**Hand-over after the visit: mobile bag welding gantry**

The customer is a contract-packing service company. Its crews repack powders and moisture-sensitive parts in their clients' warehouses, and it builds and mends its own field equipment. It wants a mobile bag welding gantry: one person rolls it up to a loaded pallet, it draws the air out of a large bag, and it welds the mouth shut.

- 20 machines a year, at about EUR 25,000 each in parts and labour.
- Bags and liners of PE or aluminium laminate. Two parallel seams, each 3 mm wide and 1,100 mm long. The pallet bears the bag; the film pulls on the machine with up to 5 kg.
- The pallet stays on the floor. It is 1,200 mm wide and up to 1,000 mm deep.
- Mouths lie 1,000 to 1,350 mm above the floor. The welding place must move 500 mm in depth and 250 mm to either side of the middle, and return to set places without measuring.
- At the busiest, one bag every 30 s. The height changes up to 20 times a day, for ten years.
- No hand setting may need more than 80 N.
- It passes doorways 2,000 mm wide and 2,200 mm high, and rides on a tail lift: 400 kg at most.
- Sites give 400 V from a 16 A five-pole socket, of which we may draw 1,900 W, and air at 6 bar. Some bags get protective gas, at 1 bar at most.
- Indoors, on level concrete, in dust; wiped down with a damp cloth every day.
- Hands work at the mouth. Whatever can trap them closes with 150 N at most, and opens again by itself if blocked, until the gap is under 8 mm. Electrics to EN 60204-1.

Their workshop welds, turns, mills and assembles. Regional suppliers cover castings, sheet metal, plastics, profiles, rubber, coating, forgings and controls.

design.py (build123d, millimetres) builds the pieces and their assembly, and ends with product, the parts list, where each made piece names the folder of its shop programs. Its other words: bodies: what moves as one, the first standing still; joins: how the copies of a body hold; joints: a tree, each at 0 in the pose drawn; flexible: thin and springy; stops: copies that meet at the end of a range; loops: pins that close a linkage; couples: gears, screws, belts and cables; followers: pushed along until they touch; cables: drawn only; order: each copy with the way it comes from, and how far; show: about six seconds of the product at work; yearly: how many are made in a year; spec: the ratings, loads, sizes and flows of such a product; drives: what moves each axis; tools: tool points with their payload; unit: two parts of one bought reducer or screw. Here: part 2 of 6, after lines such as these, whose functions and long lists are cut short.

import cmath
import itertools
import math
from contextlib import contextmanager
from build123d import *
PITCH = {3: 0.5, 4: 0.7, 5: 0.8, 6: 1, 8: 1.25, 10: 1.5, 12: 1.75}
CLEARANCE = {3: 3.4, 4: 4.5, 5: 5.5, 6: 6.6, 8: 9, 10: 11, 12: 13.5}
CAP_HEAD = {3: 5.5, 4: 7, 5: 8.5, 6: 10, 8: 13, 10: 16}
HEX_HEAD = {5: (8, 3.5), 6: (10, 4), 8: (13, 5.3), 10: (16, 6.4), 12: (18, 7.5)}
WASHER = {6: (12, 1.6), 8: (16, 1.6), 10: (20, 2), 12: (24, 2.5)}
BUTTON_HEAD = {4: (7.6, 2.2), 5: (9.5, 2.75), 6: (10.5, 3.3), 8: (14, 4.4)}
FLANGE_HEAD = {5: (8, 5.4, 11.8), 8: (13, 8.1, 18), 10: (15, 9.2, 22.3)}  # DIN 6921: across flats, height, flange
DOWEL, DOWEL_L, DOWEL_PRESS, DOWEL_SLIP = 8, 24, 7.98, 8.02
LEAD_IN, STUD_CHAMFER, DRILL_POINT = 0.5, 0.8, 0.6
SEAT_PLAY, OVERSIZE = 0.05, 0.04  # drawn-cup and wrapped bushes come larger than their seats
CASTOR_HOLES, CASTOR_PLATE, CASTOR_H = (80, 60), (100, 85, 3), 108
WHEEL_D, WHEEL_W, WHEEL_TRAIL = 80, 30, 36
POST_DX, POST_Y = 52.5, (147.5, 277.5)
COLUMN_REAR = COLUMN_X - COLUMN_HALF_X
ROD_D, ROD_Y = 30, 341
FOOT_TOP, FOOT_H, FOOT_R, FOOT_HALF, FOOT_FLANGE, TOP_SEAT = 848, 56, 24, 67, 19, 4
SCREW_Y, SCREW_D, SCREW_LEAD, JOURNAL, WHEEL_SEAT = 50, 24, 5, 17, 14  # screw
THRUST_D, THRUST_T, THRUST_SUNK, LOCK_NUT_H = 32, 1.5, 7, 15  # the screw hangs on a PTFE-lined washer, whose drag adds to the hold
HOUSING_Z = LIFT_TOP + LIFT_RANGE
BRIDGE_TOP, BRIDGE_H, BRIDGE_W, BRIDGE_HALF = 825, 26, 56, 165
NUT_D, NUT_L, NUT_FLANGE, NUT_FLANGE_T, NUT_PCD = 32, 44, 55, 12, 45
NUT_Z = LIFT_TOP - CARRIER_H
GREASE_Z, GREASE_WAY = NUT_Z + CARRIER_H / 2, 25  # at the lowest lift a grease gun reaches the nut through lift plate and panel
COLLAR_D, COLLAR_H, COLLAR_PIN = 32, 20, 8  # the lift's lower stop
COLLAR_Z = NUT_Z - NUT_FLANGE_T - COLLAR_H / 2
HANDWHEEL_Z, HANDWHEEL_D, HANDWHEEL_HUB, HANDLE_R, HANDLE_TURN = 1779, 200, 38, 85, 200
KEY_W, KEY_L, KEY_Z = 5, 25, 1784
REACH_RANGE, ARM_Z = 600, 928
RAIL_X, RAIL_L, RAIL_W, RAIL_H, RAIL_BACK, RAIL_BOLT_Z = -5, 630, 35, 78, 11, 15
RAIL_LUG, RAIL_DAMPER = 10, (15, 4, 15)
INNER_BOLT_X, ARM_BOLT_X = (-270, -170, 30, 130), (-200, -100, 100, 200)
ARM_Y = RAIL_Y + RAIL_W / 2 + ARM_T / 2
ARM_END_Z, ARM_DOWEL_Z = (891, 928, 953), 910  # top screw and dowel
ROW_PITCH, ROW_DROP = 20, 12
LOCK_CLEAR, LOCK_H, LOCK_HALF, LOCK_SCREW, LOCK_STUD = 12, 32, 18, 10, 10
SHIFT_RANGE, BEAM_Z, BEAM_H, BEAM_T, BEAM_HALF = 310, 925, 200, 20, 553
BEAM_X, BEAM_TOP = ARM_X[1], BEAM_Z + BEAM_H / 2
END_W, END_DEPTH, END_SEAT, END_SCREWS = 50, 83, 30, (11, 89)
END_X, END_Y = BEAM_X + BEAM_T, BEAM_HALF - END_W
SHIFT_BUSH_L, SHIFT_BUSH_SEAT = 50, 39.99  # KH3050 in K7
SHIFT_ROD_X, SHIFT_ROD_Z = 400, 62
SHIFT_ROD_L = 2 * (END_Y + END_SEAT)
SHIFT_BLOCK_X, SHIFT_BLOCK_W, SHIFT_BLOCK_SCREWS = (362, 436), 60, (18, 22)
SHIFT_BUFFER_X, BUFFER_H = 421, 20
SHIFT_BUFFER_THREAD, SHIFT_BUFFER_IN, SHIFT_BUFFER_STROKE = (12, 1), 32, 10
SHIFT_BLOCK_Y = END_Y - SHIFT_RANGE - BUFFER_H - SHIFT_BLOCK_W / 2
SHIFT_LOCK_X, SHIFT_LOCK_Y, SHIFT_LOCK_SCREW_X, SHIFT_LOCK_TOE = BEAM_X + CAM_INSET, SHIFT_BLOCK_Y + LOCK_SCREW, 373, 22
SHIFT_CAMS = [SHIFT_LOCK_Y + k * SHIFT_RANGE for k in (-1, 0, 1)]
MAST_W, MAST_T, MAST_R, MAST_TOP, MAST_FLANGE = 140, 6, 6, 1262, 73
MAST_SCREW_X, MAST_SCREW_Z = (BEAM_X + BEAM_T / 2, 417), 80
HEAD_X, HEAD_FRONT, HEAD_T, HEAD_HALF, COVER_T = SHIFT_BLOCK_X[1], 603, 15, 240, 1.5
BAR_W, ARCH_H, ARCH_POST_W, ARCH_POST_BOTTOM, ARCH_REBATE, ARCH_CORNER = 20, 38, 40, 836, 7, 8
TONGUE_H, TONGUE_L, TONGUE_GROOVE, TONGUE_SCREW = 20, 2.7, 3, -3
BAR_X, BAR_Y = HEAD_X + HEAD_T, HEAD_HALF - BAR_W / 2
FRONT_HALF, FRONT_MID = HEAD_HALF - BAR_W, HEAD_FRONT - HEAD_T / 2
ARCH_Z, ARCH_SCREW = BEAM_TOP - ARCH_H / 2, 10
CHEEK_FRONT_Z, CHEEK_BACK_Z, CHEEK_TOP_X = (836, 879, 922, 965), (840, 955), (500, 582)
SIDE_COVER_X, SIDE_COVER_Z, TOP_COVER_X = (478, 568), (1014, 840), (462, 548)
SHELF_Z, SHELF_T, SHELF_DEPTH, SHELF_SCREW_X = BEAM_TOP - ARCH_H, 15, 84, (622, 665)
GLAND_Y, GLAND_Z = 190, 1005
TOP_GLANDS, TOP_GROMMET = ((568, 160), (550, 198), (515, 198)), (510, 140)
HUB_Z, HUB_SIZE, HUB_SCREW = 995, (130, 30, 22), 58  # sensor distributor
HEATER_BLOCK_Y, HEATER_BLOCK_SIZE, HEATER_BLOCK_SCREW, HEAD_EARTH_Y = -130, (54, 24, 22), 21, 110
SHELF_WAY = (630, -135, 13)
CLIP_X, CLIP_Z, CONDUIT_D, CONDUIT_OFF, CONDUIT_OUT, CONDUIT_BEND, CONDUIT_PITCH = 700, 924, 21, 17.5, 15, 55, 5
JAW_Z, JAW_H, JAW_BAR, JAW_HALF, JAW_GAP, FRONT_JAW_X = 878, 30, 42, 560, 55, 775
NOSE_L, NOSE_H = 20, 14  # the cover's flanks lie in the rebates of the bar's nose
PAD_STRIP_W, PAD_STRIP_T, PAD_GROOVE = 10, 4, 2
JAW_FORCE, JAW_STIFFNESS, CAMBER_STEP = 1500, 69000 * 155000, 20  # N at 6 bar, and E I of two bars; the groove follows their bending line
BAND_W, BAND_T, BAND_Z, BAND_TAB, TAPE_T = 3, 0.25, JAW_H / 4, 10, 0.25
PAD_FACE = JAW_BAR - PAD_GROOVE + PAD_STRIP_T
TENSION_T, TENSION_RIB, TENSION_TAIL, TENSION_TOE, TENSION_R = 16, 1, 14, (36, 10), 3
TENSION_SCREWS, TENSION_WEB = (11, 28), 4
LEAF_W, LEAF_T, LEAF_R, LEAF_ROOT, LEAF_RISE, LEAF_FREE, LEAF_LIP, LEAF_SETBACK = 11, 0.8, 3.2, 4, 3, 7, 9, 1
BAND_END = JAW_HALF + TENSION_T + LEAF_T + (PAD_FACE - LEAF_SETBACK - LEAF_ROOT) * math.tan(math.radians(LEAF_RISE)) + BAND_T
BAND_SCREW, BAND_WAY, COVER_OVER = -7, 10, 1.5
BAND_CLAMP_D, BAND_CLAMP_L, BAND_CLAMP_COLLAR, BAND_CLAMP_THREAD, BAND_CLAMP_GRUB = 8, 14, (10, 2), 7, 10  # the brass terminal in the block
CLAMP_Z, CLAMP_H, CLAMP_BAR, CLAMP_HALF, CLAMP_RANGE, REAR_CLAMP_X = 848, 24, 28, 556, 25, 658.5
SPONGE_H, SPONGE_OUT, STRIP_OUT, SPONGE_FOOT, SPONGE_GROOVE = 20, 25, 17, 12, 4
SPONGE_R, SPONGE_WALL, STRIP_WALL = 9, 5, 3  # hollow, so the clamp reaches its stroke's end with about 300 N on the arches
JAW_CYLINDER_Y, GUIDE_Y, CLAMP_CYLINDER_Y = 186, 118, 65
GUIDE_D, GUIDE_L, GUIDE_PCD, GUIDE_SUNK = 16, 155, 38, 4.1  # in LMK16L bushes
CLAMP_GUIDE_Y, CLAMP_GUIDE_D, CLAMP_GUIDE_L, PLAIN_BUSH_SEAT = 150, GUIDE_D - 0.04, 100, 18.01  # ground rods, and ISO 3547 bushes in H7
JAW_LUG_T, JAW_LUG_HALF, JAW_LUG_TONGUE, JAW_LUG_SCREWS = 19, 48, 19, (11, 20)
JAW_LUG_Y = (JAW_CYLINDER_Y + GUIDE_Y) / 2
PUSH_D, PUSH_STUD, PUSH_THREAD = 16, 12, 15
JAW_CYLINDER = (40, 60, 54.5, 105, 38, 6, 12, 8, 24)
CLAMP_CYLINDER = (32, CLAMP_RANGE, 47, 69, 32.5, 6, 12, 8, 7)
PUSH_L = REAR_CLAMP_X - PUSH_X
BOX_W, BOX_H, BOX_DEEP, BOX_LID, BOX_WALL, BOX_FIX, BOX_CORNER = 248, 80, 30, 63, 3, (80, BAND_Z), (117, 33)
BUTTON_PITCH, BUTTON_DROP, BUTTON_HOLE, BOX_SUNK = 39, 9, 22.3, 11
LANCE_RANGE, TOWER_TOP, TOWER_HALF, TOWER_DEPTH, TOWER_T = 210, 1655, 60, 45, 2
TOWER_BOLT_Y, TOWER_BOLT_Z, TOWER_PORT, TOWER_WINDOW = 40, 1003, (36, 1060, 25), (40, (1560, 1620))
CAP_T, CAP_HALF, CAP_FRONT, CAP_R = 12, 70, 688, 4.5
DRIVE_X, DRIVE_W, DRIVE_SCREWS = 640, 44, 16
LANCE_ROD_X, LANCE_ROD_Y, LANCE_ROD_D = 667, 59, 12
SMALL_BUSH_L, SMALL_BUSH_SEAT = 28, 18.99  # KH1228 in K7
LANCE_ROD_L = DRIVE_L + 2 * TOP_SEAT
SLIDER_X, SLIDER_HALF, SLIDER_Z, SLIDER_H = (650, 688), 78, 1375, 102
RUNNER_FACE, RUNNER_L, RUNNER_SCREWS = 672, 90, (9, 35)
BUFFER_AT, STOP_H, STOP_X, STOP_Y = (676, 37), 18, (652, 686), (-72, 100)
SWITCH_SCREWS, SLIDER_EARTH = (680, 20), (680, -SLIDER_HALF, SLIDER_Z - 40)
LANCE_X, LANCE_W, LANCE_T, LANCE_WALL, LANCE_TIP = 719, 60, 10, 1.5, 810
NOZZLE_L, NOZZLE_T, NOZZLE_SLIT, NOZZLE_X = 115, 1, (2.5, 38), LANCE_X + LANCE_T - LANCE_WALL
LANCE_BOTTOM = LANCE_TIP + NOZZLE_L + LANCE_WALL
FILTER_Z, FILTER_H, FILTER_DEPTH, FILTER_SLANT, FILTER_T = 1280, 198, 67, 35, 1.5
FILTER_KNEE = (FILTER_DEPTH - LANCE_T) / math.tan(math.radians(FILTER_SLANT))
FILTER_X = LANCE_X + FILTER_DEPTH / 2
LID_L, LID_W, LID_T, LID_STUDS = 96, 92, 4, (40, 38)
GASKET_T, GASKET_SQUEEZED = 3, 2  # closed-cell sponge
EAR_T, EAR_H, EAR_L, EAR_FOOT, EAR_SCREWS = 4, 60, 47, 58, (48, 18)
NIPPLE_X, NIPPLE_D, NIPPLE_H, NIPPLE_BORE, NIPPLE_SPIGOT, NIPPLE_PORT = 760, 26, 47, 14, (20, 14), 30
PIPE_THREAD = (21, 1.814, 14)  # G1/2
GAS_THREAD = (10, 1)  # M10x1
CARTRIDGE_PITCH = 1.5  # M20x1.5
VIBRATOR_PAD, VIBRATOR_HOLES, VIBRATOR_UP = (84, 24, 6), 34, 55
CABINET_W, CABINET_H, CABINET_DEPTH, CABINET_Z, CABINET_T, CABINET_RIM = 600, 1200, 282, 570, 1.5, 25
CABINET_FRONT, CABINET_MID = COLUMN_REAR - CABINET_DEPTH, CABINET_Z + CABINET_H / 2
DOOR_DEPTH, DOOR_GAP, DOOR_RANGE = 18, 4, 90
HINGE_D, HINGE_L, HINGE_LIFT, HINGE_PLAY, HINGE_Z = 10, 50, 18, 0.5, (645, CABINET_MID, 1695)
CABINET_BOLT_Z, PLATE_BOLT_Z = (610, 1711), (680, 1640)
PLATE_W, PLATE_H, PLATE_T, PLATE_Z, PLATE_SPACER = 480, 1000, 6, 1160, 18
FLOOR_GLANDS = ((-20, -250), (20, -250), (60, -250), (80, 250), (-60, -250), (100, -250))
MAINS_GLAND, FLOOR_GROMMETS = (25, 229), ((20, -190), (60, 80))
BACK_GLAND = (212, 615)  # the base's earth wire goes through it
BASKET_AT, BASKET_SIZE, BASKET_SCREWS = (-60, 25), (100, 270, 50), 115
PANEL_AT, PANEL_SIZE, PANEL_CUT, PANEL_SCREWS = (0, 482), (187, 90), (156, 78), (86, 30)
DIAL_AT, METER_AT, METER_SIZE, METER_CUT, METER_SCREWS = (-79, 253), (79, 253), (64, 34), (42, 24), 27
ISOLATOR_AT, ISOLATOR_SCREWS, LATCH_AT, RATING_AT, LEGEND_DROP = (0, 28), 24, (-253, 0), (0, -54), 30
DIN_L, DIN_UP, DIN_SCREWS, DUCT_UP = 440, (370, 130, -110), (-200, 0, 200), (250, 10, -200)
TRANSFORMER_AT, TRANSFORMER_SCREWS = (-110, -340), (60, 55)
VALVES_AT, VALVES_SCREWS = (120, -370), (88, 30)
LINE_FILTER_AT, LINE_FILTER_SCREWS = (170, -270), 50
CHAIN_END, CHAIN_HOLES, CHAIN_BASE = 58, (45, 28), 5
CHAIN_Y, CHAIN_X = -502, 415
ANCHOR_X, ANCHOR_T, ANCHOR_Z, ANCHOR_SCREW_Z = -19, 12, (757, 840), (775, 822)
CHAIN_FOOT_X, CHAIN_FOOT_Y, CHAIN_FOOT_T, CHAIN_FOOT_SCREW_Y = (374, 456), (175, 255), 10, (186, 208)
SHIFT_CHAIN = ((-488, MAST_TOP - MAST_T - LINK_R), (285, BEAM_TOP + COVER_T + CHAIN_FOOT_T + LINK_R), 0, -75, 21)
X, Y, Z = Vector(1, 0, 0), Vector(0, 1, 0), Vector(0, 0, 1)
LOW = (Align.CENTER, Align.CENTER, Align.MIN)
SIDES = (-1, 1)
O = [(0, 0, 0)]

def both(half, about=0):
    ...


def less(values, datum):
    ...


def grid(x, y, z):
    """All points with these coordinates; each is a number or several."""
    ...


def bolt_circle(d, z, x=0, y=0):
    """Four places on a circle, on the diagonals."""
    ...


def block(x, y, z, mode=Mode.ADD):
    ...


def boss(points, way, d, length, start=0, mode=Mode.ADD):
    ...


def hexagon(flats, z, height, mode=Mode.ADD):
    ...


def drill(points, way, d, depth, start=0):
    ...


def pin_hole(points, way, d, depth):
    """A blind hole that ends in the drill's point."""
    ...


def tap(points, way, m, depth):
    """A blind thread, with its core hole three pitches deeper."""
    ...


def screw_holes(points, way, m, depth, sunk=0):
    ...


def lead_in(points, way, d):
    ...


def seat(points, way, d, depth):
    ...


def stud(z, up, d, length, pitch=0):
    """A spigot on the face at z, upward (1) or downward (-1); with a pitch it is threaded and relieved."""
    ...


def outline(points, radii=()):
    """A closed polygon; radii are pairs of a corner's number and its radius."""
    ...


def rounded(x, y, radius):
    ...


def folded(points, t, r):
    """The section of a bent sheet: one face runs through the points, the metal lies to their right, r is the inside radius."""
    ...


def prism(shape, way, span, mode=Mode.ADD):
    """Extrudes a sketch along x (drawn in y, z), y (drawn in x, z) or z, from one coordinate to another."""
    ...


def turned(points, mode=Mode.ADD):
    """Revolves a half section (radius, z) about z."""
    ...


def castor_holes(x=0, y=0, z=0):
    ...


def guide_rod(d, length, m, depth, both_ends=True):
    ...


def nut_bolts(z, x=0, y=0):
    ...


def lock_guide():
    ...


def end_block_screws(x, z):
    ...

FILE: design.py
def make_beam():
    with BuildPart() as beam:
        block((0, BEAM_T), both(BEAM_HALF), both(BEAM_H / 2))
        screw_holes(grid(0, both(ARM_Y), less(ARM_END_Z, BEAM_Z)), X, 8, BEAM_T)
        pin_hole(grid(0, both(ARM_Y), ARM_DOWEL_Z - BEAM_Z), X, DOWEL_SLIP, DOWEL_L / 2 + 2)
        screw_holes(end_block_screws(0, 0), X, 6, BEAM_T)
        drill(grid(0, [y for cam in SHIFT_CAMS for y in both(ROW_PITCH / 2, cam)], BEAM_H / 2 - ROW_DROP), X, 6, BEAM_T)
        tap(grid(BEAM_T / 2, both(CHAIN_HOLES[1], CHAIN_Y), BEAM_H / 2), -Z, 6, 13)
        tap(grid(BEAM_T / 2, -BEAM_HALF, both(MAST_SCREW_Z)), Y, 6, 14)
    return beam.part


def make_end_block():
    rods = grid(SHIFT_ROD_X - END_X, 0, both(SHIFT_ROD_Z))
    with BuildPart() as body:
        block((0, END_DEPTH), (0, END_W), both(BEAM_H / 2))
        screw_holes(rods, Y, 8, END_W)
        seat(rods, Y, ROD_D + SEAT_PLAY, END_SEAT)
        tap(grid(0, both(END_SCREWS[0], END_W / 2), both(END_SCREWS[1])), X, 6, 15)
        tap(grid(MAST_SCREW_X[1] - END_X, END_W, both(MAST_SCREW_Z)), -Y, 6, 14)
    return body.part


def make_shift_rod():
    return guide_rod(ROD_D, SHIFT_ROD_L, 8, 18)


def make_chain_mast():
    top, low = MAST_TOP - BEAM_Z, -BEAM_H / 2
    with BuildPart() as mast:
        prism(folded([(-MAST_T, low), (-MAST_T, top), (MAST_FLANGE - MAST_T, top)], MAST_T, MAST_R), X, (0, MAST_W))
        fillet(mast.edges().filter_by(Axis.Y).group_by(Axis.Z)[0], 12)
        screw_holes(grid(less(MAST_SCREW_X, BEAM_X), 0, both(MAST_SCREW_Z)), -Y, 6, MAST_T)
        screw_holes(grid(SHIFT_ROD_X - BEAM_X, 0, both(SHIFT_ROD_Z)), -Y, 8, MAST_T)
        screw_holes(grid(both(CHAIN_HOLES[1], CHAIN_X - BEAM_X), SHIFT_CHAIN[0][0] - CHAIN_HOLES[0] + BEAM_HALF, top), -Z, 6, MAST_T)
    return mast.part


def make_shift_block():
    half, (d, pitch) = SHIFT_BLOCK_W / 2, SHIFT_BUFFER_THREAD
    buffer, depth = [(SHIFT_BUFFER_X - SHIFT_ROD_X, half, 0)], SHIFT_BUFFER_IN + 2 * pitch
    with BuildPart() as body:
        block(less(SHIFT_BLOCK_X, SHIFT_ROD_X), both(half), both(BEAM_H / 2))
        seat(grid(0, half, both(SHIFT_ROD_Z)), -Y, SHIFT_BUSH_SEAT, SHIFT_BLOCK_W)
        lead_in(grid(0, -half, both(SHIFT_ROD_Z)), Y, SHIFT_BUSH_SEAT)
        tap(grid(HEAD_X - SHIFT_ROD_X, both(SHIFT_BLOCK_SCREWS[0]), both(SHIFT_BLOCK_SCREWS[1])), -X, 8, 18)
        tap(grid(SHIFT_LOCK_SCREW_X - SHIFT_ROD_X, both(LOCK_SCREW, SHIFT_LOCK_Y - SHIFT_BLOCK_Y), BEAM_H / 2), -Z, 6, 15)
        drill(buffer, -Y, d - pitch, depth + 3 * pitch)
        drill(buffer, -Y, d, depth)  # M12 x 1
    return body.part


def make_shift_lock_block():
    heel, screw = SHIFT_BLOCK_X[0] - SHIFT_LOCK_X, SHIFT_LOCK_SCREW_X - SHIFT_LOCK_X
    with BuildPart() as body:
        block((-LOCK_HALF, heel), both(LOCK_HALF), (0, LOCK_H))
        block((heel, 2 * screw - heel), both(LOCK_HALF), (-LOCK_CLEAR, SHIFT_LOCK_TOE - LOCK_CLEAR))
        screw_holes(grid(screw, both(LOCK_SCREW), -LOCK_CLEAR), Z, 6, LOCK_H)
        lock_guide()
    return body.part


def make_chain_foot():
    with BuildPart() as foot:
        block(less(CHAIN_FOOT_X, CHAIN_X), less(CHAIN_FOOT_Y, SHIFT_CHAIN[1][0]), (0, CHAIN_FOOT_T))
        drill(grid(both(CHAIN_HOLES[1]), -CHAIN_HOLES[0], 0), Z, 6, CHAIN_FOOT_T)
        screw_holes(grid(HEAD_X + HEAD_T / 2 - CHAIN_X, less(CHAIN_FOOT_SCREW_Y, SHIFT_CHAIN[1][0]), CHAIN_FOOT_T), -Z, 6, CHAIN_FOOT_T, sunk=6.5)
    return foot.part


# ---------------------------------------------------------------- head

def shift_block_screws(x, z):
    return [point for y in both(SHIFT_BLOCK_Y) for point in grid(x, both(SHIFT_BLOCK_SCREWS[0], y), both(SHIFT_BLOCK_SCREWS[1], z))]


def cylinder_bolts(x, datum=0):
    """The bolts of the jaw and clamp cylinders in the head's front plate."""
    squares = ((JAW_CYLINDER_Y, JAW_Z, JAW_CYLINDER[4]), (CLAMP_CYLINDER_Y, CLAMP_Z, CLAMP_CYLINDER[4]))
    return [point for y, z, square in squares for side in SIDES for point in grid(x, both(square / 2, side * y), both(square / 2, z - datum))]


def guide_bush_screws(x, z):
    return [(x, y + b, z + a) for y in both(GUIDE_Y) for a, b, _ in bolt_circle(GUIDE_PCD, 0)]


def make_head_back():
    with BuildPart() as plate:
        block((0, HEAD_T), both(HEAD_HALF), both(BEAM_H / 2))
        screw_holes(shift_block_screws(0, 0), X, 8, HEAD_T)
        screw_holes(grid(0, both(BAR_Y), less((ARCH_Z, *CHEEK_BACK_Z), BEAM_Z)), X, 8, HEAD_T, sunk=9)
        tap(grid(HEAD_T, both(HUB_SCREW) + both(HEATER_BLOCK_SCREW, HEATER_BLOCK_Y), HUB_Z - BEAM_Z), -X, 4, 8)
        tap([(HEAD_T, HEAD_EARTH_Y, HUB_Z - BEAM_Z)], -X, 5, 9.5)
        tap(grid(HEAD_T / 2, CHAIN_FOOT_SCREW_Y, BEAM_H / 2), -Z, 6, 13)
    return plate.part


def make_head_front():
    with BuildPart() as plate:
        block((-HEAD_T, 0), both(FRONT_HALF), both(BEAM_H / 2))
        screw_holes(cylinder_bolts(0, BEAM_Z), -X, 6, HEAD_T)
        drill(grid(0, [*both(JAW_CYLINDER_Y), *both(GUIDE_Y)], JAW_Z - BEAM_Z) + grid(0, both(CLAMP_CYLINDER_Y), CLAMP_Z - BEAM_Z), -X, 19, HEAD_T)
        seat(grid(0, both(CLAMP_GUIDE_Y), CLAMP_Z - BEAM_Z), -X, PLAIN_BUSH_SEAT, HEAD_T)
        tap(guide_bush_screws(-HEAD_T, JAW_Z - BEAM_Z), X, 4, 8)
        drill(grid(0, both(GLAND_Y), GLAND_Z - BEAM_Z), -X, 20, HEAD_T)  # M20 x 1.5
        drill(grid(0, both(TOWER_BOLT_Y), TOWER_BOLT_Z - BEAM_Z), -X, 6, HEAD_T)
        for side in SIDES:
            tap(grid(-HEAD_T / 2, side * FRONT_HALF, less(both(ARCH_SCREW, ARCH_Z) + CHEEK_FRONT_Z, BEAM_Z)), -Y * side, 6, 13)
    return plate.part


ARCH_L, ARCH_FACE = FRONT_JAW_X - ARCH_REBATE - BAR_X, ARCH_POST_W - ARCH_REBATE


def arch_bar(side):
    face, high = BAR_W / 2, ARCH_H / 2
    with BuildPart() as bar:
        block((0, ARCH_L), both(face), both(high))
        block((ARCH_L, ARCH_L + TONGUE_L), both(face), both(TONGUE_H / 2))
        screw_holes(grid(FRONT_MID - BAR_X, face, both(ARCH_SCREW)), -Y, 6, BAR_W, sunk=6.5)
        drill(grid(less(SIDE_COVER_X, BAR_X), face, SIDE_COVER_Z[0] - ARCH_Z), -Y, 5, BAR_W)
        screw_holes(grid(less(CHEEK_TOP_X, BAR_X), 0, high), -Z, 6, ARCH_H, sunk=7)
        drill([(CLIP_X - BAR_X, face, 0)], -Y, 4, BAR_W)
        tap(O, X, 8, 17)
        tap([(ARCH_L + TONGUE_L, 0, TONGUE_SCREW)], -X, 8, 20)
        tap(grid(less(TOP_COVER_X, BAR_X), 0, high), -Z, 5, 9)
        tap(grid(less(SHELF_SCREW_X, BAR_X), 0, -high), Z, 6, 13)
        if side < 0:
            mirror(about=Plane.XZ, mode=Mode.REPLACE)
    return bar.part


def make_arch_bar_near():
    return arch_bar(-1)


def make_arch_bar_far():
    return arch_bar(1)


def head_cheek(side):
    """It closes the jaws' force between arch bar and front plate."""
    face, top = BAR_W / 2, SHELF_Z - BEAM_Z
    with BuildPart() as cheek:
        block((0, HEAD_FRONT - BAR_X), both(face), (-BEAM_H / 2, top))
        screw_holes(grid(FRONT_MID - BAR_X, face, less(CHEEK_FRONT_Z, BEAM_Z)), -Y, 6, BAR_W, sunk=6.5)
        drill(grid(less(SIDE_COVER_X, BAR_X), face, SIDE_COVER_Z[1] - BEAM_Z), -Y, 5, BAR_W)
        tap(grid(0, 0, less(CHEEK_BACK_Z, BEAM_Z)), X, 8, 17)
        tap(grid(less(CHEEK_TOP_X, BAR_X), 0, top), -Z, 6, 11)
        if side < 0:
            mirror(about=Plane.XZ, mode=Mode.REPLACE)
    return cheek.part


def make_head_cheek_near():
    return head_cheek(-1)


def make_head_cheek_far():
    return head_cheek(1)


def arch_post_outline():
    low, top = ARCH_POST_BOTTOM - JAW_Z, BEAM_TOP - JAW_Z
    return [(-ARCH_REBATE, low), (ARCH_FACE, low), (ARCH_FACE, top - ARCH_CORNER), (ARCH_FACE - ARCH_CORNER, top), (-ARCH_REBATE, top)]


ARCH_GROOVE_Z = both((TONGUE_H + SEAT_PLAY) / 2, ARCH_Z - JAW_Z)


def make_arch_post():
    """The origin lies on the back of the front jaw."""
    face = BAR_W / 2
    with BuildPart() as post:
        prism(outline(arch_post_outline()), Y, both(face))
        block((-ARCH_REBATE, 0), both(face), (ARCH_POST_BOTTOM - JAW_Z, JAW_H / 2), Mode.SUBTRACT)
        block((-ARCH_REBATE, TONGUE_GROOVE - ARCH_REBATE), both(face), ARCH_GROOVE_Z, Mode.SUBTRACT)
        screw_holes(grid(ARCH_FACE, 0, less((ARCH_Z + TONGUE_SCREW, CLAMP_Z), JAW_Z)), -X, 8, ARCH_POST_W, sunk=8.5)
        screw_holes(grid(ARCH_FACE, 0, both(BAND_Z)), -X, 6, ARCH_POST_W, sunk=6.5)
        drill([(CONDUIT_OUT, face, CLIP_Z - JAW_Z)], -Y, 4, BAR_W)
        drill([(BAND_WAY, face, -JAW_H / 2 - 3)], -Y, 11, BAR_W)  # way for the bands' leads
    return post.part


def make_shelf():
    rods = grid(LANCE_ROD_X - HEAD_FRONT, both(LANCE_ROD_Y), 0)
    with BuildPart() as shelf:
        block((0, SHELF_DEPTH), both(HEAD_HALF), (-SHELF_T, 0))
        screw_holes(grid(less(SHELF_SCREW_X, HEAD_FRONT), both(BAR_Y), 0) + rods, -Z, 6, SHELF_T)
        screw_holes(grid(both(DRIVE_SCREWS, DRIVE_X - HEAD_FRONT), both(DRIVE_SCREWS), 0), -Z, 5, SHELF_T)
        seat(rods, -Z, LANCE_ROD_D + SEAT_PLAY, TOP_SEAT)
        drill([(SHELF_WAY[0] - HEAD_FRONT, SHELF_WAY[1], 0)], -Z, SHELF_WAY[2], SHELF_T)  # way for the rear jaw's leads
    return shelf.part


def head_cover_screws(y, x=0, z=0):
    return grid(less(SIDE_COVER_X, x), y, less(SIDE_COVER_Z, z))


def make_head_side_cover():
    with BuildPart() as cover:
        prism(rounded((0, HEAD_FRONT - HEAD_X), both(BEAM_H / 2), 2), Y, both(COVER_T / 2))
        screw_holes(head_cover_screws(-COVER_T / 2, HEAD_X, BEAM_Z), Y, 5, COVER_T)
    return cover.part


def make_head_top_cover():
    with BuildPart() as cover:
        prism(rounded((0, HEAD_FRONT - HEAD_X), both(HEAD_HALF + COVER_T), 2), Z, (0, COVER_T))
        screw_holes(grid(less(TOP_COVER_X, HEAD_X), both(BAR_Y), 0), Z, 5, COVER_T)
        screw_holes(grid(HEAD_T / 2, CHAIN_FOOT_SCREW_Y, 0), Z, 6, COVER_T)
        drill([(x - HEAD_X, y, 0) for x, y in TOP_GLANDS], Z, 20.2, COVER_T)
        drill([(TOP_GROMMET[0] - HEAD_X, TOP_GROMMET[1], 0)], Z, 40, COVER_T)
    return cover.part


# ---------------------------------------------------------------- jaws; x runs from the back toward the film

def jaw_section():
    with BuildSketch() as section:
        with Locations(((JAW_BAR - NOSE_L) / 2, 0)):
            RectangleRounded(JAW_BAR - NOSE_L, JAW_H / 2, 0.4)
        with Locations((JAW_BAR / 2, 0)):
            RectangleRounded(JAW_BAR, NOSE_H, 0.5)
        with Locations((JAW_BAR, 0)):
            Rectangle(2 * PAD_GROOVE, PAD_STRIP_W, mode=Mode.SUBTRACT)
        with Locations((0, -5), (0, 5)):
            Rectangle(2, 1.5, mode=Mode.SUBTRACT)
    return section.sketch


def jaw_bend(y):
    """The mean bending line of the two jaws under an even seam load: the front one leans on the posts, the rear one on its cylinders."""
    y, half = abs(y), JAW_HALF
    props = sum(min(y, prop) ** 2 * (3 * max(y, prop) - min(y, prop)) / 6 for prop in (BAR_Y, JAW_CYLINDER_Y)) / 2
    return JAW_FORCE / (2 * half) / JAW_STIFFNESS * (y ** 2 * (6 * half ** 2 - 4 * half * y + y ** 2) / 24 - half * props)


def pad_floor(out=0):
    """The ends touch first, and the full force bends the jaws straight."""
    return [(JAW_BAR - PAD_GROOVE + out + jaw_bend(y) - jaw_bend(JAW_HALF), y) for y in range(-JAW_HALF, JAW_HALF + 1, CAMBER_STEP)]


def pad_outline():
    back, face = pad_floor(), pad_floor(PAD_STRIP_T)
    with BuildSketch() as shape:
        with BuildLine():
            Spline(*back[::4])
            Spline(*face[::4])
            Line(back[0], face[0])
            Line(back[-1], face[-1])
        make_face()
    return shape.sketch


def jaw_bar():
    prism(jaw_section(), Y, both(JAW_HALF))
    prism(pad_outline(), Z, both(PAD_STRIP_W / 2), Mode.SUBTRACT)
    for side in SIDES:
        tap(grid(TENSION_SCREWS, side * JAW_HALF, 0), -Y * side, 4, 10)


def make_front_jaw_bar():
    with BuildPart() as bar:
        jaw_bar()
        tap(grid(0, both(BAR_Y), 0), X, 6, 16)
        tap(grid(0, both(BOX_FIX[0]), 0), X, 5, 11)
    return bar.part


def jaw_lug_screws(x, z):
    return [point for y in both(JAW_LUG_Y) for point in grid(x + JAW_LUG_SCREWS[0], both(JAW_LUG_SCREWS[1], y), z)]


def rear_jaw_bar(hole):
    with BuildPart() as bar:
        jaw_bar()
        drill(jaw_lug_screws(0, BAND_Z), -Z, hole, JAW_H / 2)
    return bar.part


def make_rear_jaw_bar():
    return rear_jaw_bar(5)


def make_rear_upper_jaw_bar():
    return rear_jaw_bar(CLEARANCE[5])


def tension_outline():
    """Corners and radii; the ramp leaves the leaf free from its root on."""
    (toe, low), high = TENSION_TOE, TENSION_T + TENSION_RIB
    crest = LEAF_ROOT - 1 - TENSION_RIB * (toe - LEAF_ROOT + 1) / (TENSION_T - low)
    return [(-TENSION_TAIL, 0), (toe, 0), (toe, low), (crest, high), (-TENSION_TAIL, high)], [(0, TENSION_R), (2, TENSION_R)]


def make_tension_block():
    """It insulates spring and terminal from the bar; y runs outward from the bar's end."""
    terminal, high = [(BAND_SCREW, 0, 0)], TENSION_T + TENSION_RIB
    with BuildPart() as body:
        prism(outline(*tension_outline()), Z, both(NOSE_H / 2))
        block((-TENSION_TAIL, LEAF_ROOT), (TENSION_T, high), both(LEAF_W / 2 + 0.1), Mode.SUBTRACT)
        screw_holes(grid(TENSION_SCREWS, high, 0), -Y, 4, high, sunk=high - TENSION_WEB)
        drill(terminal, Y, BAND_CLAMP_D + 0.1, high)
        drill(terminal, Y, BAND_CLAMP_COLLAR[0] + 0.2, TENSION_T - BAND_CLAMP_L + BAND_CLAMP_COLLAR[1])
        screw_holes([(-TENSION_TAIL, TENSION_T - BAND_CLAMP_GRUB, 0)], X, 3, TENSION_TAIL + BAND_SCREW)
    return body.part


def leaf_line(y=0):
    """The outer face of a leaf spring on a bar that ends at y: tail, root, nose and lip."""
    seated, nose, tip = y + TENSION_T + LEAF_T, PAD_FACE - LEAF_SETBACK, y + BAND_END - BAND_T - JAW_HALF
    return [(1 - TENSION_TAIL, seated), (LEAF_ROOT, seated), (nose, tip), (nose, tip - LEAF_LIP)]


def make_tension_spring():
    """The band runs round its nose, so it pulls in the band's line and nothing slides. Its free shape stands LEAF_FREE degrees further out."""
    with BuildPart() as spring:
        prism(folded(leaf_line(), LEAF_T, LEAF_R), Z, both(LEAF_W / 2))
        screw_holes([(BAND_SCREW, TENSION_T, 0)], Y, 4, LEAF_T)
    return spring.part


def make_band_clamp():
    """A screw clamps band and leaf to its face, at z = 0, and a grub screw the lead in its bore: no contact pressure passes through plastic."""
    with BuildPart() as clamp:
        boss(O, -Z, BAND_CLAMP_D, BAND_CLAMP_L)
        boss([(0, 0, -BAND_CLAMP_L)], Z, *BAND_CLAMP_COLLAR)
        drill(O, -Z, 4 - PITCH[4], BAND_CLAMP_L)
        drill(O, -Z, 4, BAND_CLAMP_THREAD)
        drill([(0, 0, -BAND_CLAMP_GRUB)], -X, 3, BAND_CLAMP_D)
    return clamp.part


def clamp_section():
    with BuildSketch() as section:
        with Locations((CLAMP_BAR / 2, 0)):
            RectangleRounded(CLAMP_BAR, CLAMP_H, 0.5)
        with Locations((CLAMP_BAR, 0)):
            Rectangle(2 * SPONGE_GROOVE, SPONGE_FOOT, mode=Mode.SUBTRACT)
    return section.sketch


def make_front_clamp_bar():
    with BuildPart() as bar:
        prism(clamp_section(), Y, both(CLAMP_HALF))
        tap(grid(0, both(BAR_Y), 0), X, 8, 18)
    return bar.part


def make_rear_clamp_bar():
    with BuildPart() as bar:
        prism(clamp_section(), Y, both(CLAMP_HALF))
        screw_holes(grid(CLAMP_BAR - SPONGE_GROOVE, both(CLAMP_CYLINDER_Y), 0), -X, 6, CLAMP_BAR, sunk=9)
        screw_holes(grid(CLAMP_BAR, both(CLAMP_GUIDE_Y), 0), -X, 8, CLAMP_BAR, sunk=SPONGE_GROOVE + 9)
    return bar.part

def sponge_section(out, wall):
    """A hollow D on a foot."""
    with BuildSketch() as section:
        for inset, mode in ((0, Mode.ADD), (wall, Mode.SUBTRACT)):
            high, radius = SPONGE_H / 2 - inset, SPONGE_R - inset
            add(outline([(inset, -high), (out - inset, -high), (out - inset, high), (inset, high)], [(1, radius), (2, radius)]), mode=mode)
        with Locations((-SPONGE_GROOVE / 2, 0)):
            Rectangle(SPONGE_GROOVE, SPONGE_FOOT)
    return section.sketch


def make_sponge():
    with BuildPart() as sponge:
        prism(sponge_section(SPONGE_OUT, SPONGE_WALL), Y, both(CLAMP_HALF))
    return sponge.part


def make_clamp_strip():
    with BuildPart() as strip:
        prism(sponge_section(STRIP_OUT, STRIP_WALL), Y, both(CLAMP_HALF))
    return strip.part


def make_jaw_lug():
    with BuildPart() as lug:
        block((-JAW_LUG_T, 0), both(JAW_LUG_HALF), both(JAW_H / 2))
        block((-JAW_LUG_T, JAW_LUG_TONGUE), both(JAW_LUG_HALF), (JAW_H / 2, JAW_H / 2 + 6))
        screw_holes(grid(0, both(JAW_CYLINDER_Y - JAW_LUG_Y), 0), -X, 8, JAW_LUG_T, sunk=9)
        screw_holes(grid(JAW_LUG_SCREWS[0], both(JAW_LUG_SCREWS[1]), JAW_H / 2), Z, 5, 6)
    return lug.part


def make_jaw_guide_rod():
    return guide_rod(GUIDE_D, GUIDE_L, 8, 14)


def make_clamp_guide_rod():
    return guide_rod(CLAMP_GUIDE_D, CLAMP_GUIDE_L, 8, 14, both_ends=False)


def make_push_rod():
    with BuildPart() as rod:
        Cylinder(PUSH_D / 2, PUSH_L, align=LOW)
        stud(0, -1, 8, PUSH_STUD, PITCH[8])
        tap([(0, 0, PUSH_L)], -Z, 6, PUSH_THREAD)
    return rod.part


# ---------------------------------------------------------------- lance

def make_tower():
    high = TOWER_TOP - SHELF_Z
    with BuildPart() as tower:
        prism(folded([(TOWER_DEPTH, -TOWER_HALF), (0, -TOWER_HALF), (0, TOWER_HALF), (TOWER_DEPTH, TOWER_HALF)], TOWER_T, TOWER_T), Z, (0, high))
        screw_holes(grid(0, both(TOWER_BOLT_Y), TOWER_BOLT_Z - SHELF_Z), X, 6, TOWER_T)
        screw_holes(grid(0, both(TOWER_BOLT_Y), high - CAP_T / 2), X, 5, TOWER_T)
        drill([(0, TOWER_PORT[0], TOWER_PORT[1] - SHELF_Z)], X, TOWER_PORT[2], TOWER_T)
        prism(rounded(both(TOWER_WINDOW[0]), less(TOWER_WINDOW[1], SHELF_Z), 3), X, (0, TOWER_T), Mode.SUBTRACT)
    return tower.part


def tower_cap_outline():
    (rear, step, front), neck = less((HEAD_FRONT + TOWER_T, SLIDER_X[0], CAP_FRONT), DRIVE_X), TOWER_HALF - 5
    return [(rear, -neck), (step, -neck), (step, -CAP_HALF), (front, -CAP_HALF), (front, CAP_HALF), (step, CAP_HALF), (step, neck), (rear, neck)]


def make_tower_cap():
    rear, rods = HEAD_FRONT + TOWER_T - DRIVE_X, grid(LANCE_ROD_X - DRIVE_X, both(LANCE_ROD_Y), 0)
    with BuildPart() as cap:
        prism(outline(tower_cap_outline(), [(1, CAP_R), (6, CAP_R)]), Z, (0, CAP_T))
        screw_holes(rods, Z, 6, CAP_T)
        seat(rods, Z, LANCE_ROD_D + SEAT_PLAY, TOP_SEAT)
        screw_holes(grid(both(DRIVE_SCREWS), both(DRIVE_SCREWS), CAP_T), -Z, 5, CAP_T, sunk=5.5)
        tap(grid(rear, both(TOWER_BOLT_Y), CAP_T / 2), X, 5, 12)
    return cap.part


def make_lance_rod():
    return guide_rod(LANCE_ROD_D, LANCE_ROD_L, 6, 14)


def make_slider():
    rear, front = less(SLIDER_X, LANCE_ROD_X)
    with BuildPart() as slider:
        block((rear, front), both(SLIDER_HALF), both(SLIDER_H / 2))
        block((rear, RUNNER_FACE - LANCE_ROD_X), both(DRIVE_W / 2 + 2), both(SLIDER_H / 2), Mode.SUBTRACT)
        seat(grid(0, both(LANCE_ROD_Y), SLIDER_H / 2), -Z, SMALL_BUSH_SEAT, SLIDER_H)
        lead_in(grid(0, both(LANCE_ROD_Y), -SLIDER_H / 2), Z, SMALL_BUSH_SEAT)
        screw_holes(grid(front, both(RUNNER_SCREWS[0]), both(RUNNER_SCREWS[1])), -X, 5, front - rear, sunk=8)
        tap(grid(front, both(EAR_SCREWS[0]), both(EAR_SCREWS[1])), -X, 5, 11)
        tap(grid(SWITCH_SCREWS[0] - LANCE_ROD_X, SLIDER_HALF, both(SWITCH_SCREWS[1] / 2)), -Y, 4, 10)
        tap([Vector(SLIDER_EARTH) - Vector(LANCE_ROD_X, 0, SLIDER_Z)], Y, 5, 10)
    return slider.part


def make_lance_stop():
    rear, front = less(STOP_X, LANCE_ROD_X)
    with BuildPart() as stop:
        block((rear, front), STOP_Y, (-STOP_H, 0))
        block((rear, DRIVE_X + DRIVE_W / 2 + 2 - LANCE_ROD_X), both(DRIVE_W / 2 + 2), (-STOP_H, 0), Mode.SUBTRACT)
        seat(grid(0, both(LANCE_ROD_Y), 0), -Z, LANCE_ROD_D + 0.1, STOP_H)
        tap(grid(BUFFER_AT[0] - LANCE_ROD_X, both(BUFFER_AT[1]), 0), -Z, 4, 12)
        drill(grid(front, both(LANCE_ROD_Y), -STOP_H / 2), -X, 6, front)
    return stop.part


def make_lance():
    with BuildPart() as lance:
        with BuildSketch():
            RectangleRounded(LANCE_T, LANCE_W, 2 * LANCE_WALL)
            RectangleRounded(LANCE_T - 2 * LANCE_WALL, LANCE_W - 2 * LANCE_WALL, LANCE_WALL, mode=Mode.SUBTRACT)
        extrude(amount=FILTER_Z - LANCE_BOTTOM)
    return lance.part


def make_lance_end():
    slit = NOZZLE_X - LANCE_X - LANCE_T / 2
    with BuildPart() as end:
        prism(rounded(both(LANCE_T / 2), both(LANCE_W / 2), 1), Z, (0, LANCE_WALL))
        block((slit - NOZZLE_SLIT[0], slit), both(NOZZLE_SLIT[1] / 2), (0, LANCE_WALL), Mode.SUBTRACT)
    return end.part


def make_nozzle_face():
    with BuildPart() as face:
        block((0, NOZZLE_T), both(LANCE_W / 2), (0, NOZZLE_L))
    return face.part


def make_nozzle_back():
    (deep, wide), edge = NOZZLE_SLIT, LANCE_W / 2 - NOZZLE_T / 2
    with BuildPart() as back:
        prism(folded([(0, edge), (-deep, wide / 2), (-deep, -wide / 2), (0, -edge)], NOZZLE_T, NOZZLE_T), Z, (0, NOZZLE_L))
    return back.part


def make_filter_shell():
    half = LANCE_W / 2
    with BuildPart() as shell:
        prism(folded([(FILTER_DEPTH, -half), (0, -half), (0, half), (FILTER_DEPTH, half)], FILTER_T, FILTER_T), Z, (0, FILTER_H))
        prism(outline([(LANCE_T, 0), (FILTER_DEPTH, 0), (FILTER_DEPTH, FILTER_KNEE)]), Y, both(half), Mode.SUBTRACT)
    return shell.part


def make_filter_front():
    with BuildPart() as front:
        prism(folded([(FILTER_DEPTH, FILTER_H), (FILTER_DEPTH, FILTER_KNEE), (LANCE_T, 0)], FILTER_T, FILTER_T), Y, both(LANCE_W / 2 - FILTER_T))
    return front.part


def lid_blank(thick):
    prism(rounded(both(LID_L / 2), both(LID_W / 2), 6), Z, (0, thick))
    return grid(both(LID_STUDS[0]), both(LID_STUDS[1]), 0)


def lid_window(thick):
    prism(rounded(both(FILTER_DEPTH / 2 - FILTER_T), both(LANCE_W / 2 - FILTER_T), 3), Z, (0, thick), Mode.SUBTRACT)


def make_filter_flange():
    with BuildPart() as flange:
        drill(lid_blank(LID_T), Z, 5, LID_T)
        lid_window(LID_T)
    return flange.part


def make_filter_gasket():
    with BuildPart() as gasket:
        screw_holes(lid_blank(GASKET_T), Z, 5, GASKET_T)
        lid_window(GASKET_T)
    return gasket.part


def make_filter_lid():
    with BuildPart() as lid:
        screw_holes(lid_blank(LID_T), Z, 5, LID_T)
        drill([(NIPPLE_X - FILTER_X, 0, 0)], Z, NIPPLE_SPIGOT[0] + 0.3, LID_T)
    return lid.part


def make_nipple():
    with BuildPart() as nipple:
        Cylinder(NIPPLE_D / 2, NIPPLE_H, align=LOW)
        stud(0, -1, *NIPPLE_SPIGOT, CARTRIDGE_PITCH)
        stud(NIPPLE_H, 1, PIPE_THREAD[0], PIPE_THREAD[2], PIPE_THREAD[1])
        drill(O, Z, NIPPLE_BORE, NIPPLE_SPIGOT[1] + NIPPLE_H + PIPE_THREAD[2], -NIPPLE_SPIGOT[1])
        drill([(NIPPLE_D / 2, 0, NIPPLE_PORT)], -X, GAS_THREAD[0], NIPPLE_D / 2)
    return nipple.part


def make_lance_ear():
    with BuildPart() as ear:
        prism(folded([(EAR_L, 0), (0, 0), (0, EAR_FOOT - LANCE_W / 2)], EAR_T, EAR_T), Z, both(EAR_H / 2))
        screw_holes(grid(0, EAR_SCREWS[0] - LANCE_W / 2, both(EAR_SCREWS[1])), X, 5, EAR_T)
    return ear.part


def make_vibrator_pad():
    with BuildPart() as pad:
        prism(rounded(both(VIBRATOR_PAD[0] / 2), both(VIBRATOR_PAD[1] / 2), 3), Z, (0, VIBRATOR_PAD[2]))
        drill(grid(both(VIBRATOR_HOLES), 0, 0), Z, 5, VIBRATOR_PAD[2])
    return pad.part


# ---------------------------------------------------------------- cabinet

def make_cabinet_shell():
    half, rim = CABINET_W / 2, CABINET_W / 2 - CABINET_RIM
    line = [(-CABINET_DEPTH, rim), (-CABINET_DEPTH, half), (0, half), (0, -half), (-CABINET_DEPTH, -half), (-CABINET_DEPTH, -rim)]
    with BuildPart() as shell:
        prism(folded(line, CABINET_T, CABINET_T), Z, (0, CABINET_H))
        screw_holes(grid(0, both(POST_Y[0]), less(CABINET_BOLT_Z + PLATE_BOLT_Z, CABINET_Z)), -X, 6, CABINET_T)
        drill([(0, BACK_GLAND[0], BACK_GLAND[1] - CABINET_Z)], -X, 20.2, CABINET_T)
        screw_holes(grid(ANCHOR_X - ANCHOR_T / 2 - COLUMN_REAR, -half, less(ANCHOR_SCREW_Z, CABINET_Z)), Y, 6, CABINET_T)
    return shell.part


def cabinet_end():
    """Floor or roof; its front edge is folded to a sill between the shell's rims."""
    bend, half = 2 * CABINET_T - CABINET_DEPTH, CABINET_W / 2 - CABINET_T
    prism(outline([(bend, -half), (-CABINET_T, -half), (-CABINET_T, half), (bend, half)], [(1, CABINET_T), (2, CABINET_T)]), Z, (0, CABINET_T))
    prism(folded([(bend + CABINET_T, 0), (-CABINET_DEPTH, 0), (-CABINET_DEPTH, CABINET_RIM)], CABINET_T, CABINET_T), Y, both(CABINET_W / 2 - CABINET_RIM))


def make_cabinet_roof():
    with BuildPart() as roof:
        cabinet_end()
    return roof.part


def make_cabinet_floor():
    with BuildPart() as floor:
        cabinet_end()
        for places, d in ((FLOOR_GLANDS + (MAINS_GLAND,), 20.2), (FLOOR_GROMMETS, 40)):
            drill([(x - COLUMN_REAR, y, 0) for x, y in places], Z, d, CABINET_T)
        screw_holes(grid(BASKET_AT[0] - COLUMN_REAR, both(BASKET_SCREWS, BASKET_AT[1]), 0), Z, 5, CABINET_T)
    return floor.part


def around(place, half_x, half_y, z=0):
    """Four places round a middle, or two if half_y is 0."""
    return grid(both(half_x, place[0]), both(half_y, place[1]) if half_y else place[1], z)


def make_door():
    """Drawn face up: x to the right and y up as one faces it."""
    wide, high, zone, t = CABINET_W / 2, CABINET_H / 2 - 1, 2 * CABINET_T, CABINET_T
    with BuildPart() as door:
        prism(folded([(-wide, -DOOR_DEPTH), (-wide, 0), (wide, 0), (wide, -DOOR_DEPTH)], t, t), Y, both(high - zone))
        prism(folded([(-high, -DOOR_DEPTH), (-high, 0), (high, 0), (high, -DOOR_DEPTH)], t, t), X, both(wide - zone))
        for side in SIDES:
            block((side * wide, side * (wide - t)), both(high), (-DOOR_DEPTH, -zone - t))
        for z in less(HINGE_Z, CABINET_MID):
            block((wide - t, wide), (z - HINGE_L / 2 - HINGE_LIFT - 4, z + HINGE_L / 2 + 2), (-DOOR_DEPTH, HINGE_D + 2 * HINGE_PLAY - DOOR_GAP - DOOR_DEPTH), Mode.SUBTRACT)
        for place, size in ((PANEL_AT, PANEL_CUT), (METER_AT, METER_CUT)):
            prism(rounded(both(size[0] / 2, place[0]), both(size[1] / 2, place[1]), 1), Z, (-t, 0), Mode.SUBTRACT)
        drill([(*place, 0) for place in (DIAL_AT, ISOLATOR_AT, LATCH_AT)], -Z, BUTTON_HOLE, t)
        screw_holes(around(PANEL_AT, *PANEL_SCREWS) + around(METER_AT, METER_SCREWS, 0) + around(ISOLATOR_AT, ISOLATOR_SCREWS, ISOLATOR_SCREWS), -Z, 4, t)
    return door.part


def plate_screws(z=0):
    """The M5 places on the mounting plate."""
    return (grid(DIN_SCREWS, DIN_UP, z), grid(both(DIN_SCREWS[2]), DUCT_UP, z), around(TRANSFORMER_AT, *TRANSFORMER_SCREWS, z),
            around(VALVES_AT, *VALVES_SCREWS, z), around(LINE_FILTER_AT, LINE_FILTER_SCREWS, 0, z))


def make_mounting_plate():
    with BuildPart() as plate:
        prism(rounded(both(PLATE_W / 2), both(PLATE_H / 2), 5), Z, (-PLATE_T, 0))
        screw_holes(grid(both(POST_Y[0]), less(PLATE_BOLT_Z, PLATE_Z), 0), -Z, 6, PLATE_T)
        drill(sum(plate_screws(), []), -Z, 5, PLATE_T)
    return plate.part


# ---------------------------------------------------------------- bought: fasteners and bearings

def shank(m, length):
    turned([(0, 0), (m / 2, 0), (m / 2, 0.6 - length), (m / 2 - 0.6, -length), (0, -length)])


def make_cap_screw(m, length):
    head = CAP_HEAD[m] / 2
    with BuildPart() as screw:
        turned([(0, 0), (head, 0), (head, 0.9 * m), (head - 0.1 * m, m), (0, m)])
        hexagon(min(m - 1, 0.8 * m + 0.2) // 1, m / 2, m / 2, Mode.SUBTRACT)
        shank(m, length)
    return screw.part


def make_sunk_screw(m, length):
    with BuildPart() as screw:
        turned([(0, 0), (1.12 * m, 0), (m / 2, -0.62 * m), (0, -0.62 * m)])
        shank(m, length)
        hexagon(5, -3, 3, Mode.SUBTRACT)
    return screw.part


def make_hex_bolt(m, length):
    with BuildPart() as bolt:
        hexagon(HEX_HEAD[m][0], 0, HEX_HEAD[m][1])
        shank(m, length)
    return bolt.part


def make_washer_bolt(m, length):
    d, t = WASHER[m]
    with BuildPart() as bolt:
        boss(O, Z, d, t)
        hexagon(HEX_HEAD[m][0], t, HEX_HEAD[m][1])
        shank(m, length - t)
    return bolt.part


def make_flange_bolt(m, length):
    flats, high, flange = FLANGE_HEAD[m]
    with BuildPart() as bolt:
        turned([(0, 0), (flange / 2, 0), (flange / 2, 1.3), (flats / 2 - 1, 2.8), (0, 2.8)])
        hexagon(flats, 0, high)
        shank(m, length)
    return bolt.part


def button_head(m, flange):
    r, high = BUTTON_HEAD[m][0] / 2, BUTTON_HEAD[m][1]
    with BuildSketch(Plane.XZ) as half:
        with BuildLine():
            Polyline((0.4 * m, high), (0, high), (0, 0), (r + flange, 0), (r + flange, 0.12 * m), *([(r, 0.12 * m)] if flange else []))
            RadiusArc((r, 0.12 * m), (0.4 * m, high), -m)
        make_face()
    revolve(half.sketch, Axis.Z)
    hexagon(0.62 * m, 0.4 * high, high, Mode.SUBTRACT)


def make_button_screw(m, length):
    with BuildPart() as screw:
        button_head(m, 0)
        shank(m, length)
    return screw.part


def make_panel_screw(m, length):
    with BuildPart() as screw:
        button_head(m, 1.5)
        shank(m, length)
    return screw.part


def make_grub_screw():
    with BuildPart() as screw:
        shank(3, 5)
        hexagon(1.5, -2, 2, Mode.SUBTRACT)
    return screw.part


GREASE_NIPPLE_D = 6  # thread, major diameter
GREASE_NIPPLE_DEEP = 5.5  # length of the thread
GREASE_NIPPLE_AF = 7  # hexagon, across flats
GREASE_NIPPLE_BODY = 3  # height of the hexagon
GREASE_NIPPLE_ANGLE = 0  # the head's lean from the thread's axis
GREASE_NIPPLE_Z = 3  # height at which the head's axis leaves the thread's
GREASE_NIPPLE_OUT = 0  # along the head's axis to its foot
GREASE_NIPPLE_HEAD = 6.5  # diameter of the head's bead, which the coupler grips


def make_grease_nipple_nipple():
    lean = math.radians(GREASE_NIPPLE_ANGLE)
    along = (math.sin(lean), 0, math.cos(lean))
    with BuildPart() as nipple:
        Cylinder(GREASE_NIPPLE_D / 2, GREASE_NIPPLE_DEEP, align=(Align.CENTER, Align.CENTER, Align.MAX))
        chamfer(nipple.edges().group_by(Axis.Z)[0], 0.6)
        with BuildSketch():
            RegularPolygon(GREASE_NIPPLE_AF / 2, 6, major_radius=False, rotation=30)  # a flat faces +x
        extrude(amount=GREASE_NIPPLE_BODY)
        with BuildSketch(Plane(origin=(0, 0, GREASE_NIPPLE_Z), x_dir=(along[2], 0, -along[0]), z_dir=(0, -1, 0))):  # half the head
            f = GREASE_NIPPLE_OUT
            Polygon((0, 0), (3, 0), (3, f), (2.45, f + 1.4), (2.45, f + 2.8), (GREASE_NIPPLE_HEAD / 2, f + 3.8), (GREASE_NIPPLE_HEAD / 2, f + 4.9), (1.6, f + 7.5), (0, f + 7.5), align=None)
        revolve(axis=Axis((0, 0, GREASE_NIPPLE_Z), along))
        with Locations(Plane(origin=(0, 0, GREASE_NIPPLE_Z), x_dir=(along[2], 0, -along[0]), z_dir=along).offset(GREASE_NIPPLE_OUT + 7.5)):
            Cylinder(1, 1, mode=Mode.SUBTRACT)
            with Locations((0, 0, -0.9)):
                Sphere(0.9)  # the ball that closes it
        with Locations((0, 0, -GREASE_NIPPLE_DEEP)):
            Cylinder(1.25, GREASE_NIPPLE_DEEP + GREASE_NIPPLE_Z, align=(Align.CENTER, Align.CENTER, Align.MIN), mode=Mode.SUBTRACT)
    return nipple.part


def make_star_knob():
    with BuildPart() as knob:
        boss(O, Z, 25, 8, 8)
        with PolarLocations(14, 7), Locations((0, 0, 8)):
            Cylinder(4, 8, align=LOW, mode=Mode.SUBTRACT)
        boss(O, Z, 12, 8)
        shank(5, 12)
    return knob.part


def make_weld_stud():
    with BuildPart() as bolt:
        boss(O, Z, 13, 2)
        boss(O, Z, 8, 20)
    return bolt.part


def make_nut():
    with BuildPart() as nut:
        hexagon(13, 0, 6.8)
        drill(O, Z, 8, 6.8)
    return nut.part


def make_wing_nut():
    with BuildPart() as nut:
        turned([(0, 0), (5, 0), (4, 6.5), (0, 6.5)])
        for side in SIDES:
            prism(outline([(side * 3, 2), (side * 4.5, 2), (side * 12.5, 10.5), (side * 9, 13), (side * 3, 6)]), Y, both(1))
        drill(O, Z, 5, 6.5)
    return nut.part


def make_dome_nut():
    with BuildPart() as nut:
        hexagon(10, 0, 4.8)
        boss(O, Z, 9.5, 12)
        fillet(nut.faces().sort_by(Axis.Z)[-1].edges(), 4.5)
        drill(O, Z, 6, 7.2)
    return nut.part


def make_panel_nut(d):
    with BuildPart() as nut:
        hexagon(d + 6, 0, 5)
        drill(O, Z, d, 5)
    return nut.part


def make_ring(bore, d, length):
    """A washer, spacer, bearing ring or ball bush."""
    with BuildPart() as ring:
        boss(O, Z, d, length)
        drill(O, Z, bore, length)
    return ring.part


def make_pin(d, length):
    with BuildPart() as pin:
        boss(O, Z, d, length)
        chamfer(pin.edges().filter_by(GeomType.CIRCLE), LEAD_IN)
    return pin.part


def make_weld_nut():
    with BuildPart() as nut:
        hexagon(11, 0, 5)
        drill(O, Z, 6, 5)
    return nut.part


def make_lock_nut():
    with BuildPart() as nut:
        turned([(JOURNAL / 2, 0), (13, 0), (14, 1), (14, LOCK_NUT_H), (JOURNAL / 2, LOCK_NUT_H)])
        with PolarLocations(14, 4):
            Box(4, 4, LOCK_NUT_H, align=LOW, mode=Mode.SUBTRACT)
    return nut.part


def make_guide_bush():
    with BuildPart() as bush:
        block(both(18.5), both(18.5), (-6, 0))
        boss(O, -Z, 48, 6, mode=Mode.INTERSECT)
        boss(O, -Z, 28, 70)
        drill(O, -Z, GUIDE_D + 0.06, 70)
        drill(bolt_circle(GUIDE_PCD, -6), Z, CLEARANCE[4], 6)
        drill(bolt_circle(GUIDE_PCD, -6), Z, 7.5, GUIDE_SUNK)
    return bush.part


# ---------------------------------------------------------------- bought: castors, screw drive, rails

def make_castor_top():
    with BuildPart() as top:
        prism(rounded(both(CASTOR_PLATE[0] / 2), both(CASTOR_PLATE[1] / 2), 7), Z, (-CASTOR_PLATE[2], 0))
        screw_holes(castor_holes(), -Z, 8, CASTOR_PLATE[2])
        turned([(0, -3), (23, -3), (29, -7.9), (6, -7.9), (6, -15.7), (9, -15.7), (7, -18), (0, -18)])
    return top.part


def make_castor_fork():
    axle = [(-WHEEL_TRAIL, 0, WHEEL_D / 2 - CASTOR_H)]
    with BuildPart() as fork:
        cheek = [(30, -13), (30, -23), (-29, -82), (-47, -76), (-58, -18), (-52, -13)]
        prism(outline(cheek, [(1, 8), (2, 10), (3, 10)]), Y, both(22.5))
        block((-60, 32), both(20), (-90, -15.5), Mode.SUBTRACT)
        turned([(0, -15.5), (32, -15.5), (32, -13), (29, -8), (0, -8)])
        drill(O, -Z, 12.2, 20)
        prism(outline([(-50, -19), (-66, -23), (-98, -30), (-98, -32.5), (-66, -26), (-50, -25)]), Y, both(20))  # brake pedal
        boss(axle, Y, 10, 50, -25)
        for side in SIDES:
            boss(axle, Y * side, 17, 5, 22.5)
    return fork.part


def make_castor_wheel():
    with BuildPart() as wheel:
        boss(O, Y, WHEEL_D, WHEEL_W, -WHEEL_W / 2)
        fillet(wheel.edges().filter_by(GeomType.CIRCLE), 5)
        for side in SIDES:
            drill(O, Y * side, WHEEL_D - 22, 6, WHEEL_W / 2 - 6)
        boss(O, Y, 22, 39.8, -19.9)
        drill(O, Y, 10.1, 40, -20)
    return wheel.part


def keyway(depth, z):
    block((WHEEL_SEAT / 2 - 3, WHEEL_SEAT / 2 + depth), both(KEY_W / 2), z, Mode.SUBTRACT)


def make_lead_screw():
    top, journal, crest = HANDWHEEL_Z + 35.5, JOURNAL / 2, SCREW_D / 2
    with BuildPart() as screw:
        turned([(0, BRIDGE_TOP - 12), (journal, BRIDGE_TOP - 12), (journal, BRIDGE_TOP + 1.5), (10.5, BRIDGE_TOP + 1.5), (crest, BRIDGE_TOP + 4),
                (crest, HOUSING_Z - 3), (10.5, HOUSING_Z), (journal, HOUSING_Z), (journal, HANDWHEEL_Z), (WHEEL_SEAT / 2, HANDWHEEL_Z),
                (WHEEL_SEAT / 2, top), (0, top)])
        keyway(0, (KEY_Z, KEY_Z + KEY_L))
        drill([(0, 0, COLLAR_Z)], X, COLLAR_PIN, SCREW_D + 2, -crest - 1)
        tap([(0, 0, top)], -Z, 6, 16)
    return screw.part


def make_lead_nut():
    with BuildPart() as nut:
        boss(O, -Z, NUT_FLANGE, NUT_FLANGE_T)
        boss(O, Z, NUT_D, NUT_L - NUT_FLANGE_T)
        drill(O, Z, SCREW_D + 0.1, 60, -NUT_FLANGE_T)
        drill(nut_bolts(0), -Z, 7, NUT_FLANGE_T)
        drill([(0, 0, GREASE_Z - NUT_Z)], X, 4, NUT_D)
    return nut.part


def make_key():
    with BuildPart() as key:
        block(both(KEY_W / 2), both(KEY_W / 2), (0, KEY_L))
    return key.part


def make_handwheel():
    rim, hub = HANDWHEEL_D / 2, HANDWHEEL_HUB / 2
    with BuildPart() as wheel:
        dish = [(0, 0), (hub, 0), (hub + 3, 24), (rim - 22, 43), (rim, 43), (rim, 66), (rim - 24, 66), (rim - 26, 54), (hub, 36), (0, 36)]
        revolve(Plane.XZ * outline(dish, [(2, 8), (4, 8), (5, 8), (6, 8)]), Axis.Z)
        with PolarLocations(52, 3, start_angle=60):
            Cylinder(22, 70, align=LOW, mode=Mode.SUBTRACT)
        with Locations((HANDLE_R + 2, 0, 64)):
            Cone(11, 13, 89, align=LOW)
        fillet(wheel.faces().sort_by(Axis.Z)[-1].edges(), 5)
        drill(O, Z, WHEEL_SEAT + 0.02, 36)
        keyway(2.3, (0, 36))
    return wheel.part


def make_rail_channel():
    """Fixed or moving member; y runs from its back toward the middle member."""
    high = RAIL_H / 2
    with BuildPart() as channel:
        block(both(RAIL_L / 2), (0, RAIL_W / 2 - 1), both(high))
        block(both(RAIL_L / 2), (RAIL_BACK, 14), both(high - 6), Mode.SUBTRACT)
        block(both(RAIL_L / 2), (14, RAIL_W), both(high - 10), Mode.SUBTRACT)
        block((REACH_RANGE / 2 - RAIL_LUG, REACH_RANGE / 2), (RAIL_BACK, RAIL_BACK + RAIL_DAMPER[1] - 0.5), both(RAIL_DAMPER[2] / 2 - 0.5))
    return channel.part


def rail_bolts(along, y):
    return grid(along, y, both(RAIL_BOLT_Z))


FIXED_RAIL_BOLTS, MOVING_RAIL_BOLTS = less(INNER_BOLT_X, RAIL_X), [RAIL_X - x for x in ARM_BOLT_X]


def make_rail_member(bolts):
    with BuildPart() as member:
        add(make_rail_channel())
        drill(rail_bolts(bolts, 0), Y, 10, RAIL_BACK)
    return member.part


RAIL_WEB = RAIL_W / 2 - RAIL_BACK - 0.05 - RAIL_DAMPER[1]
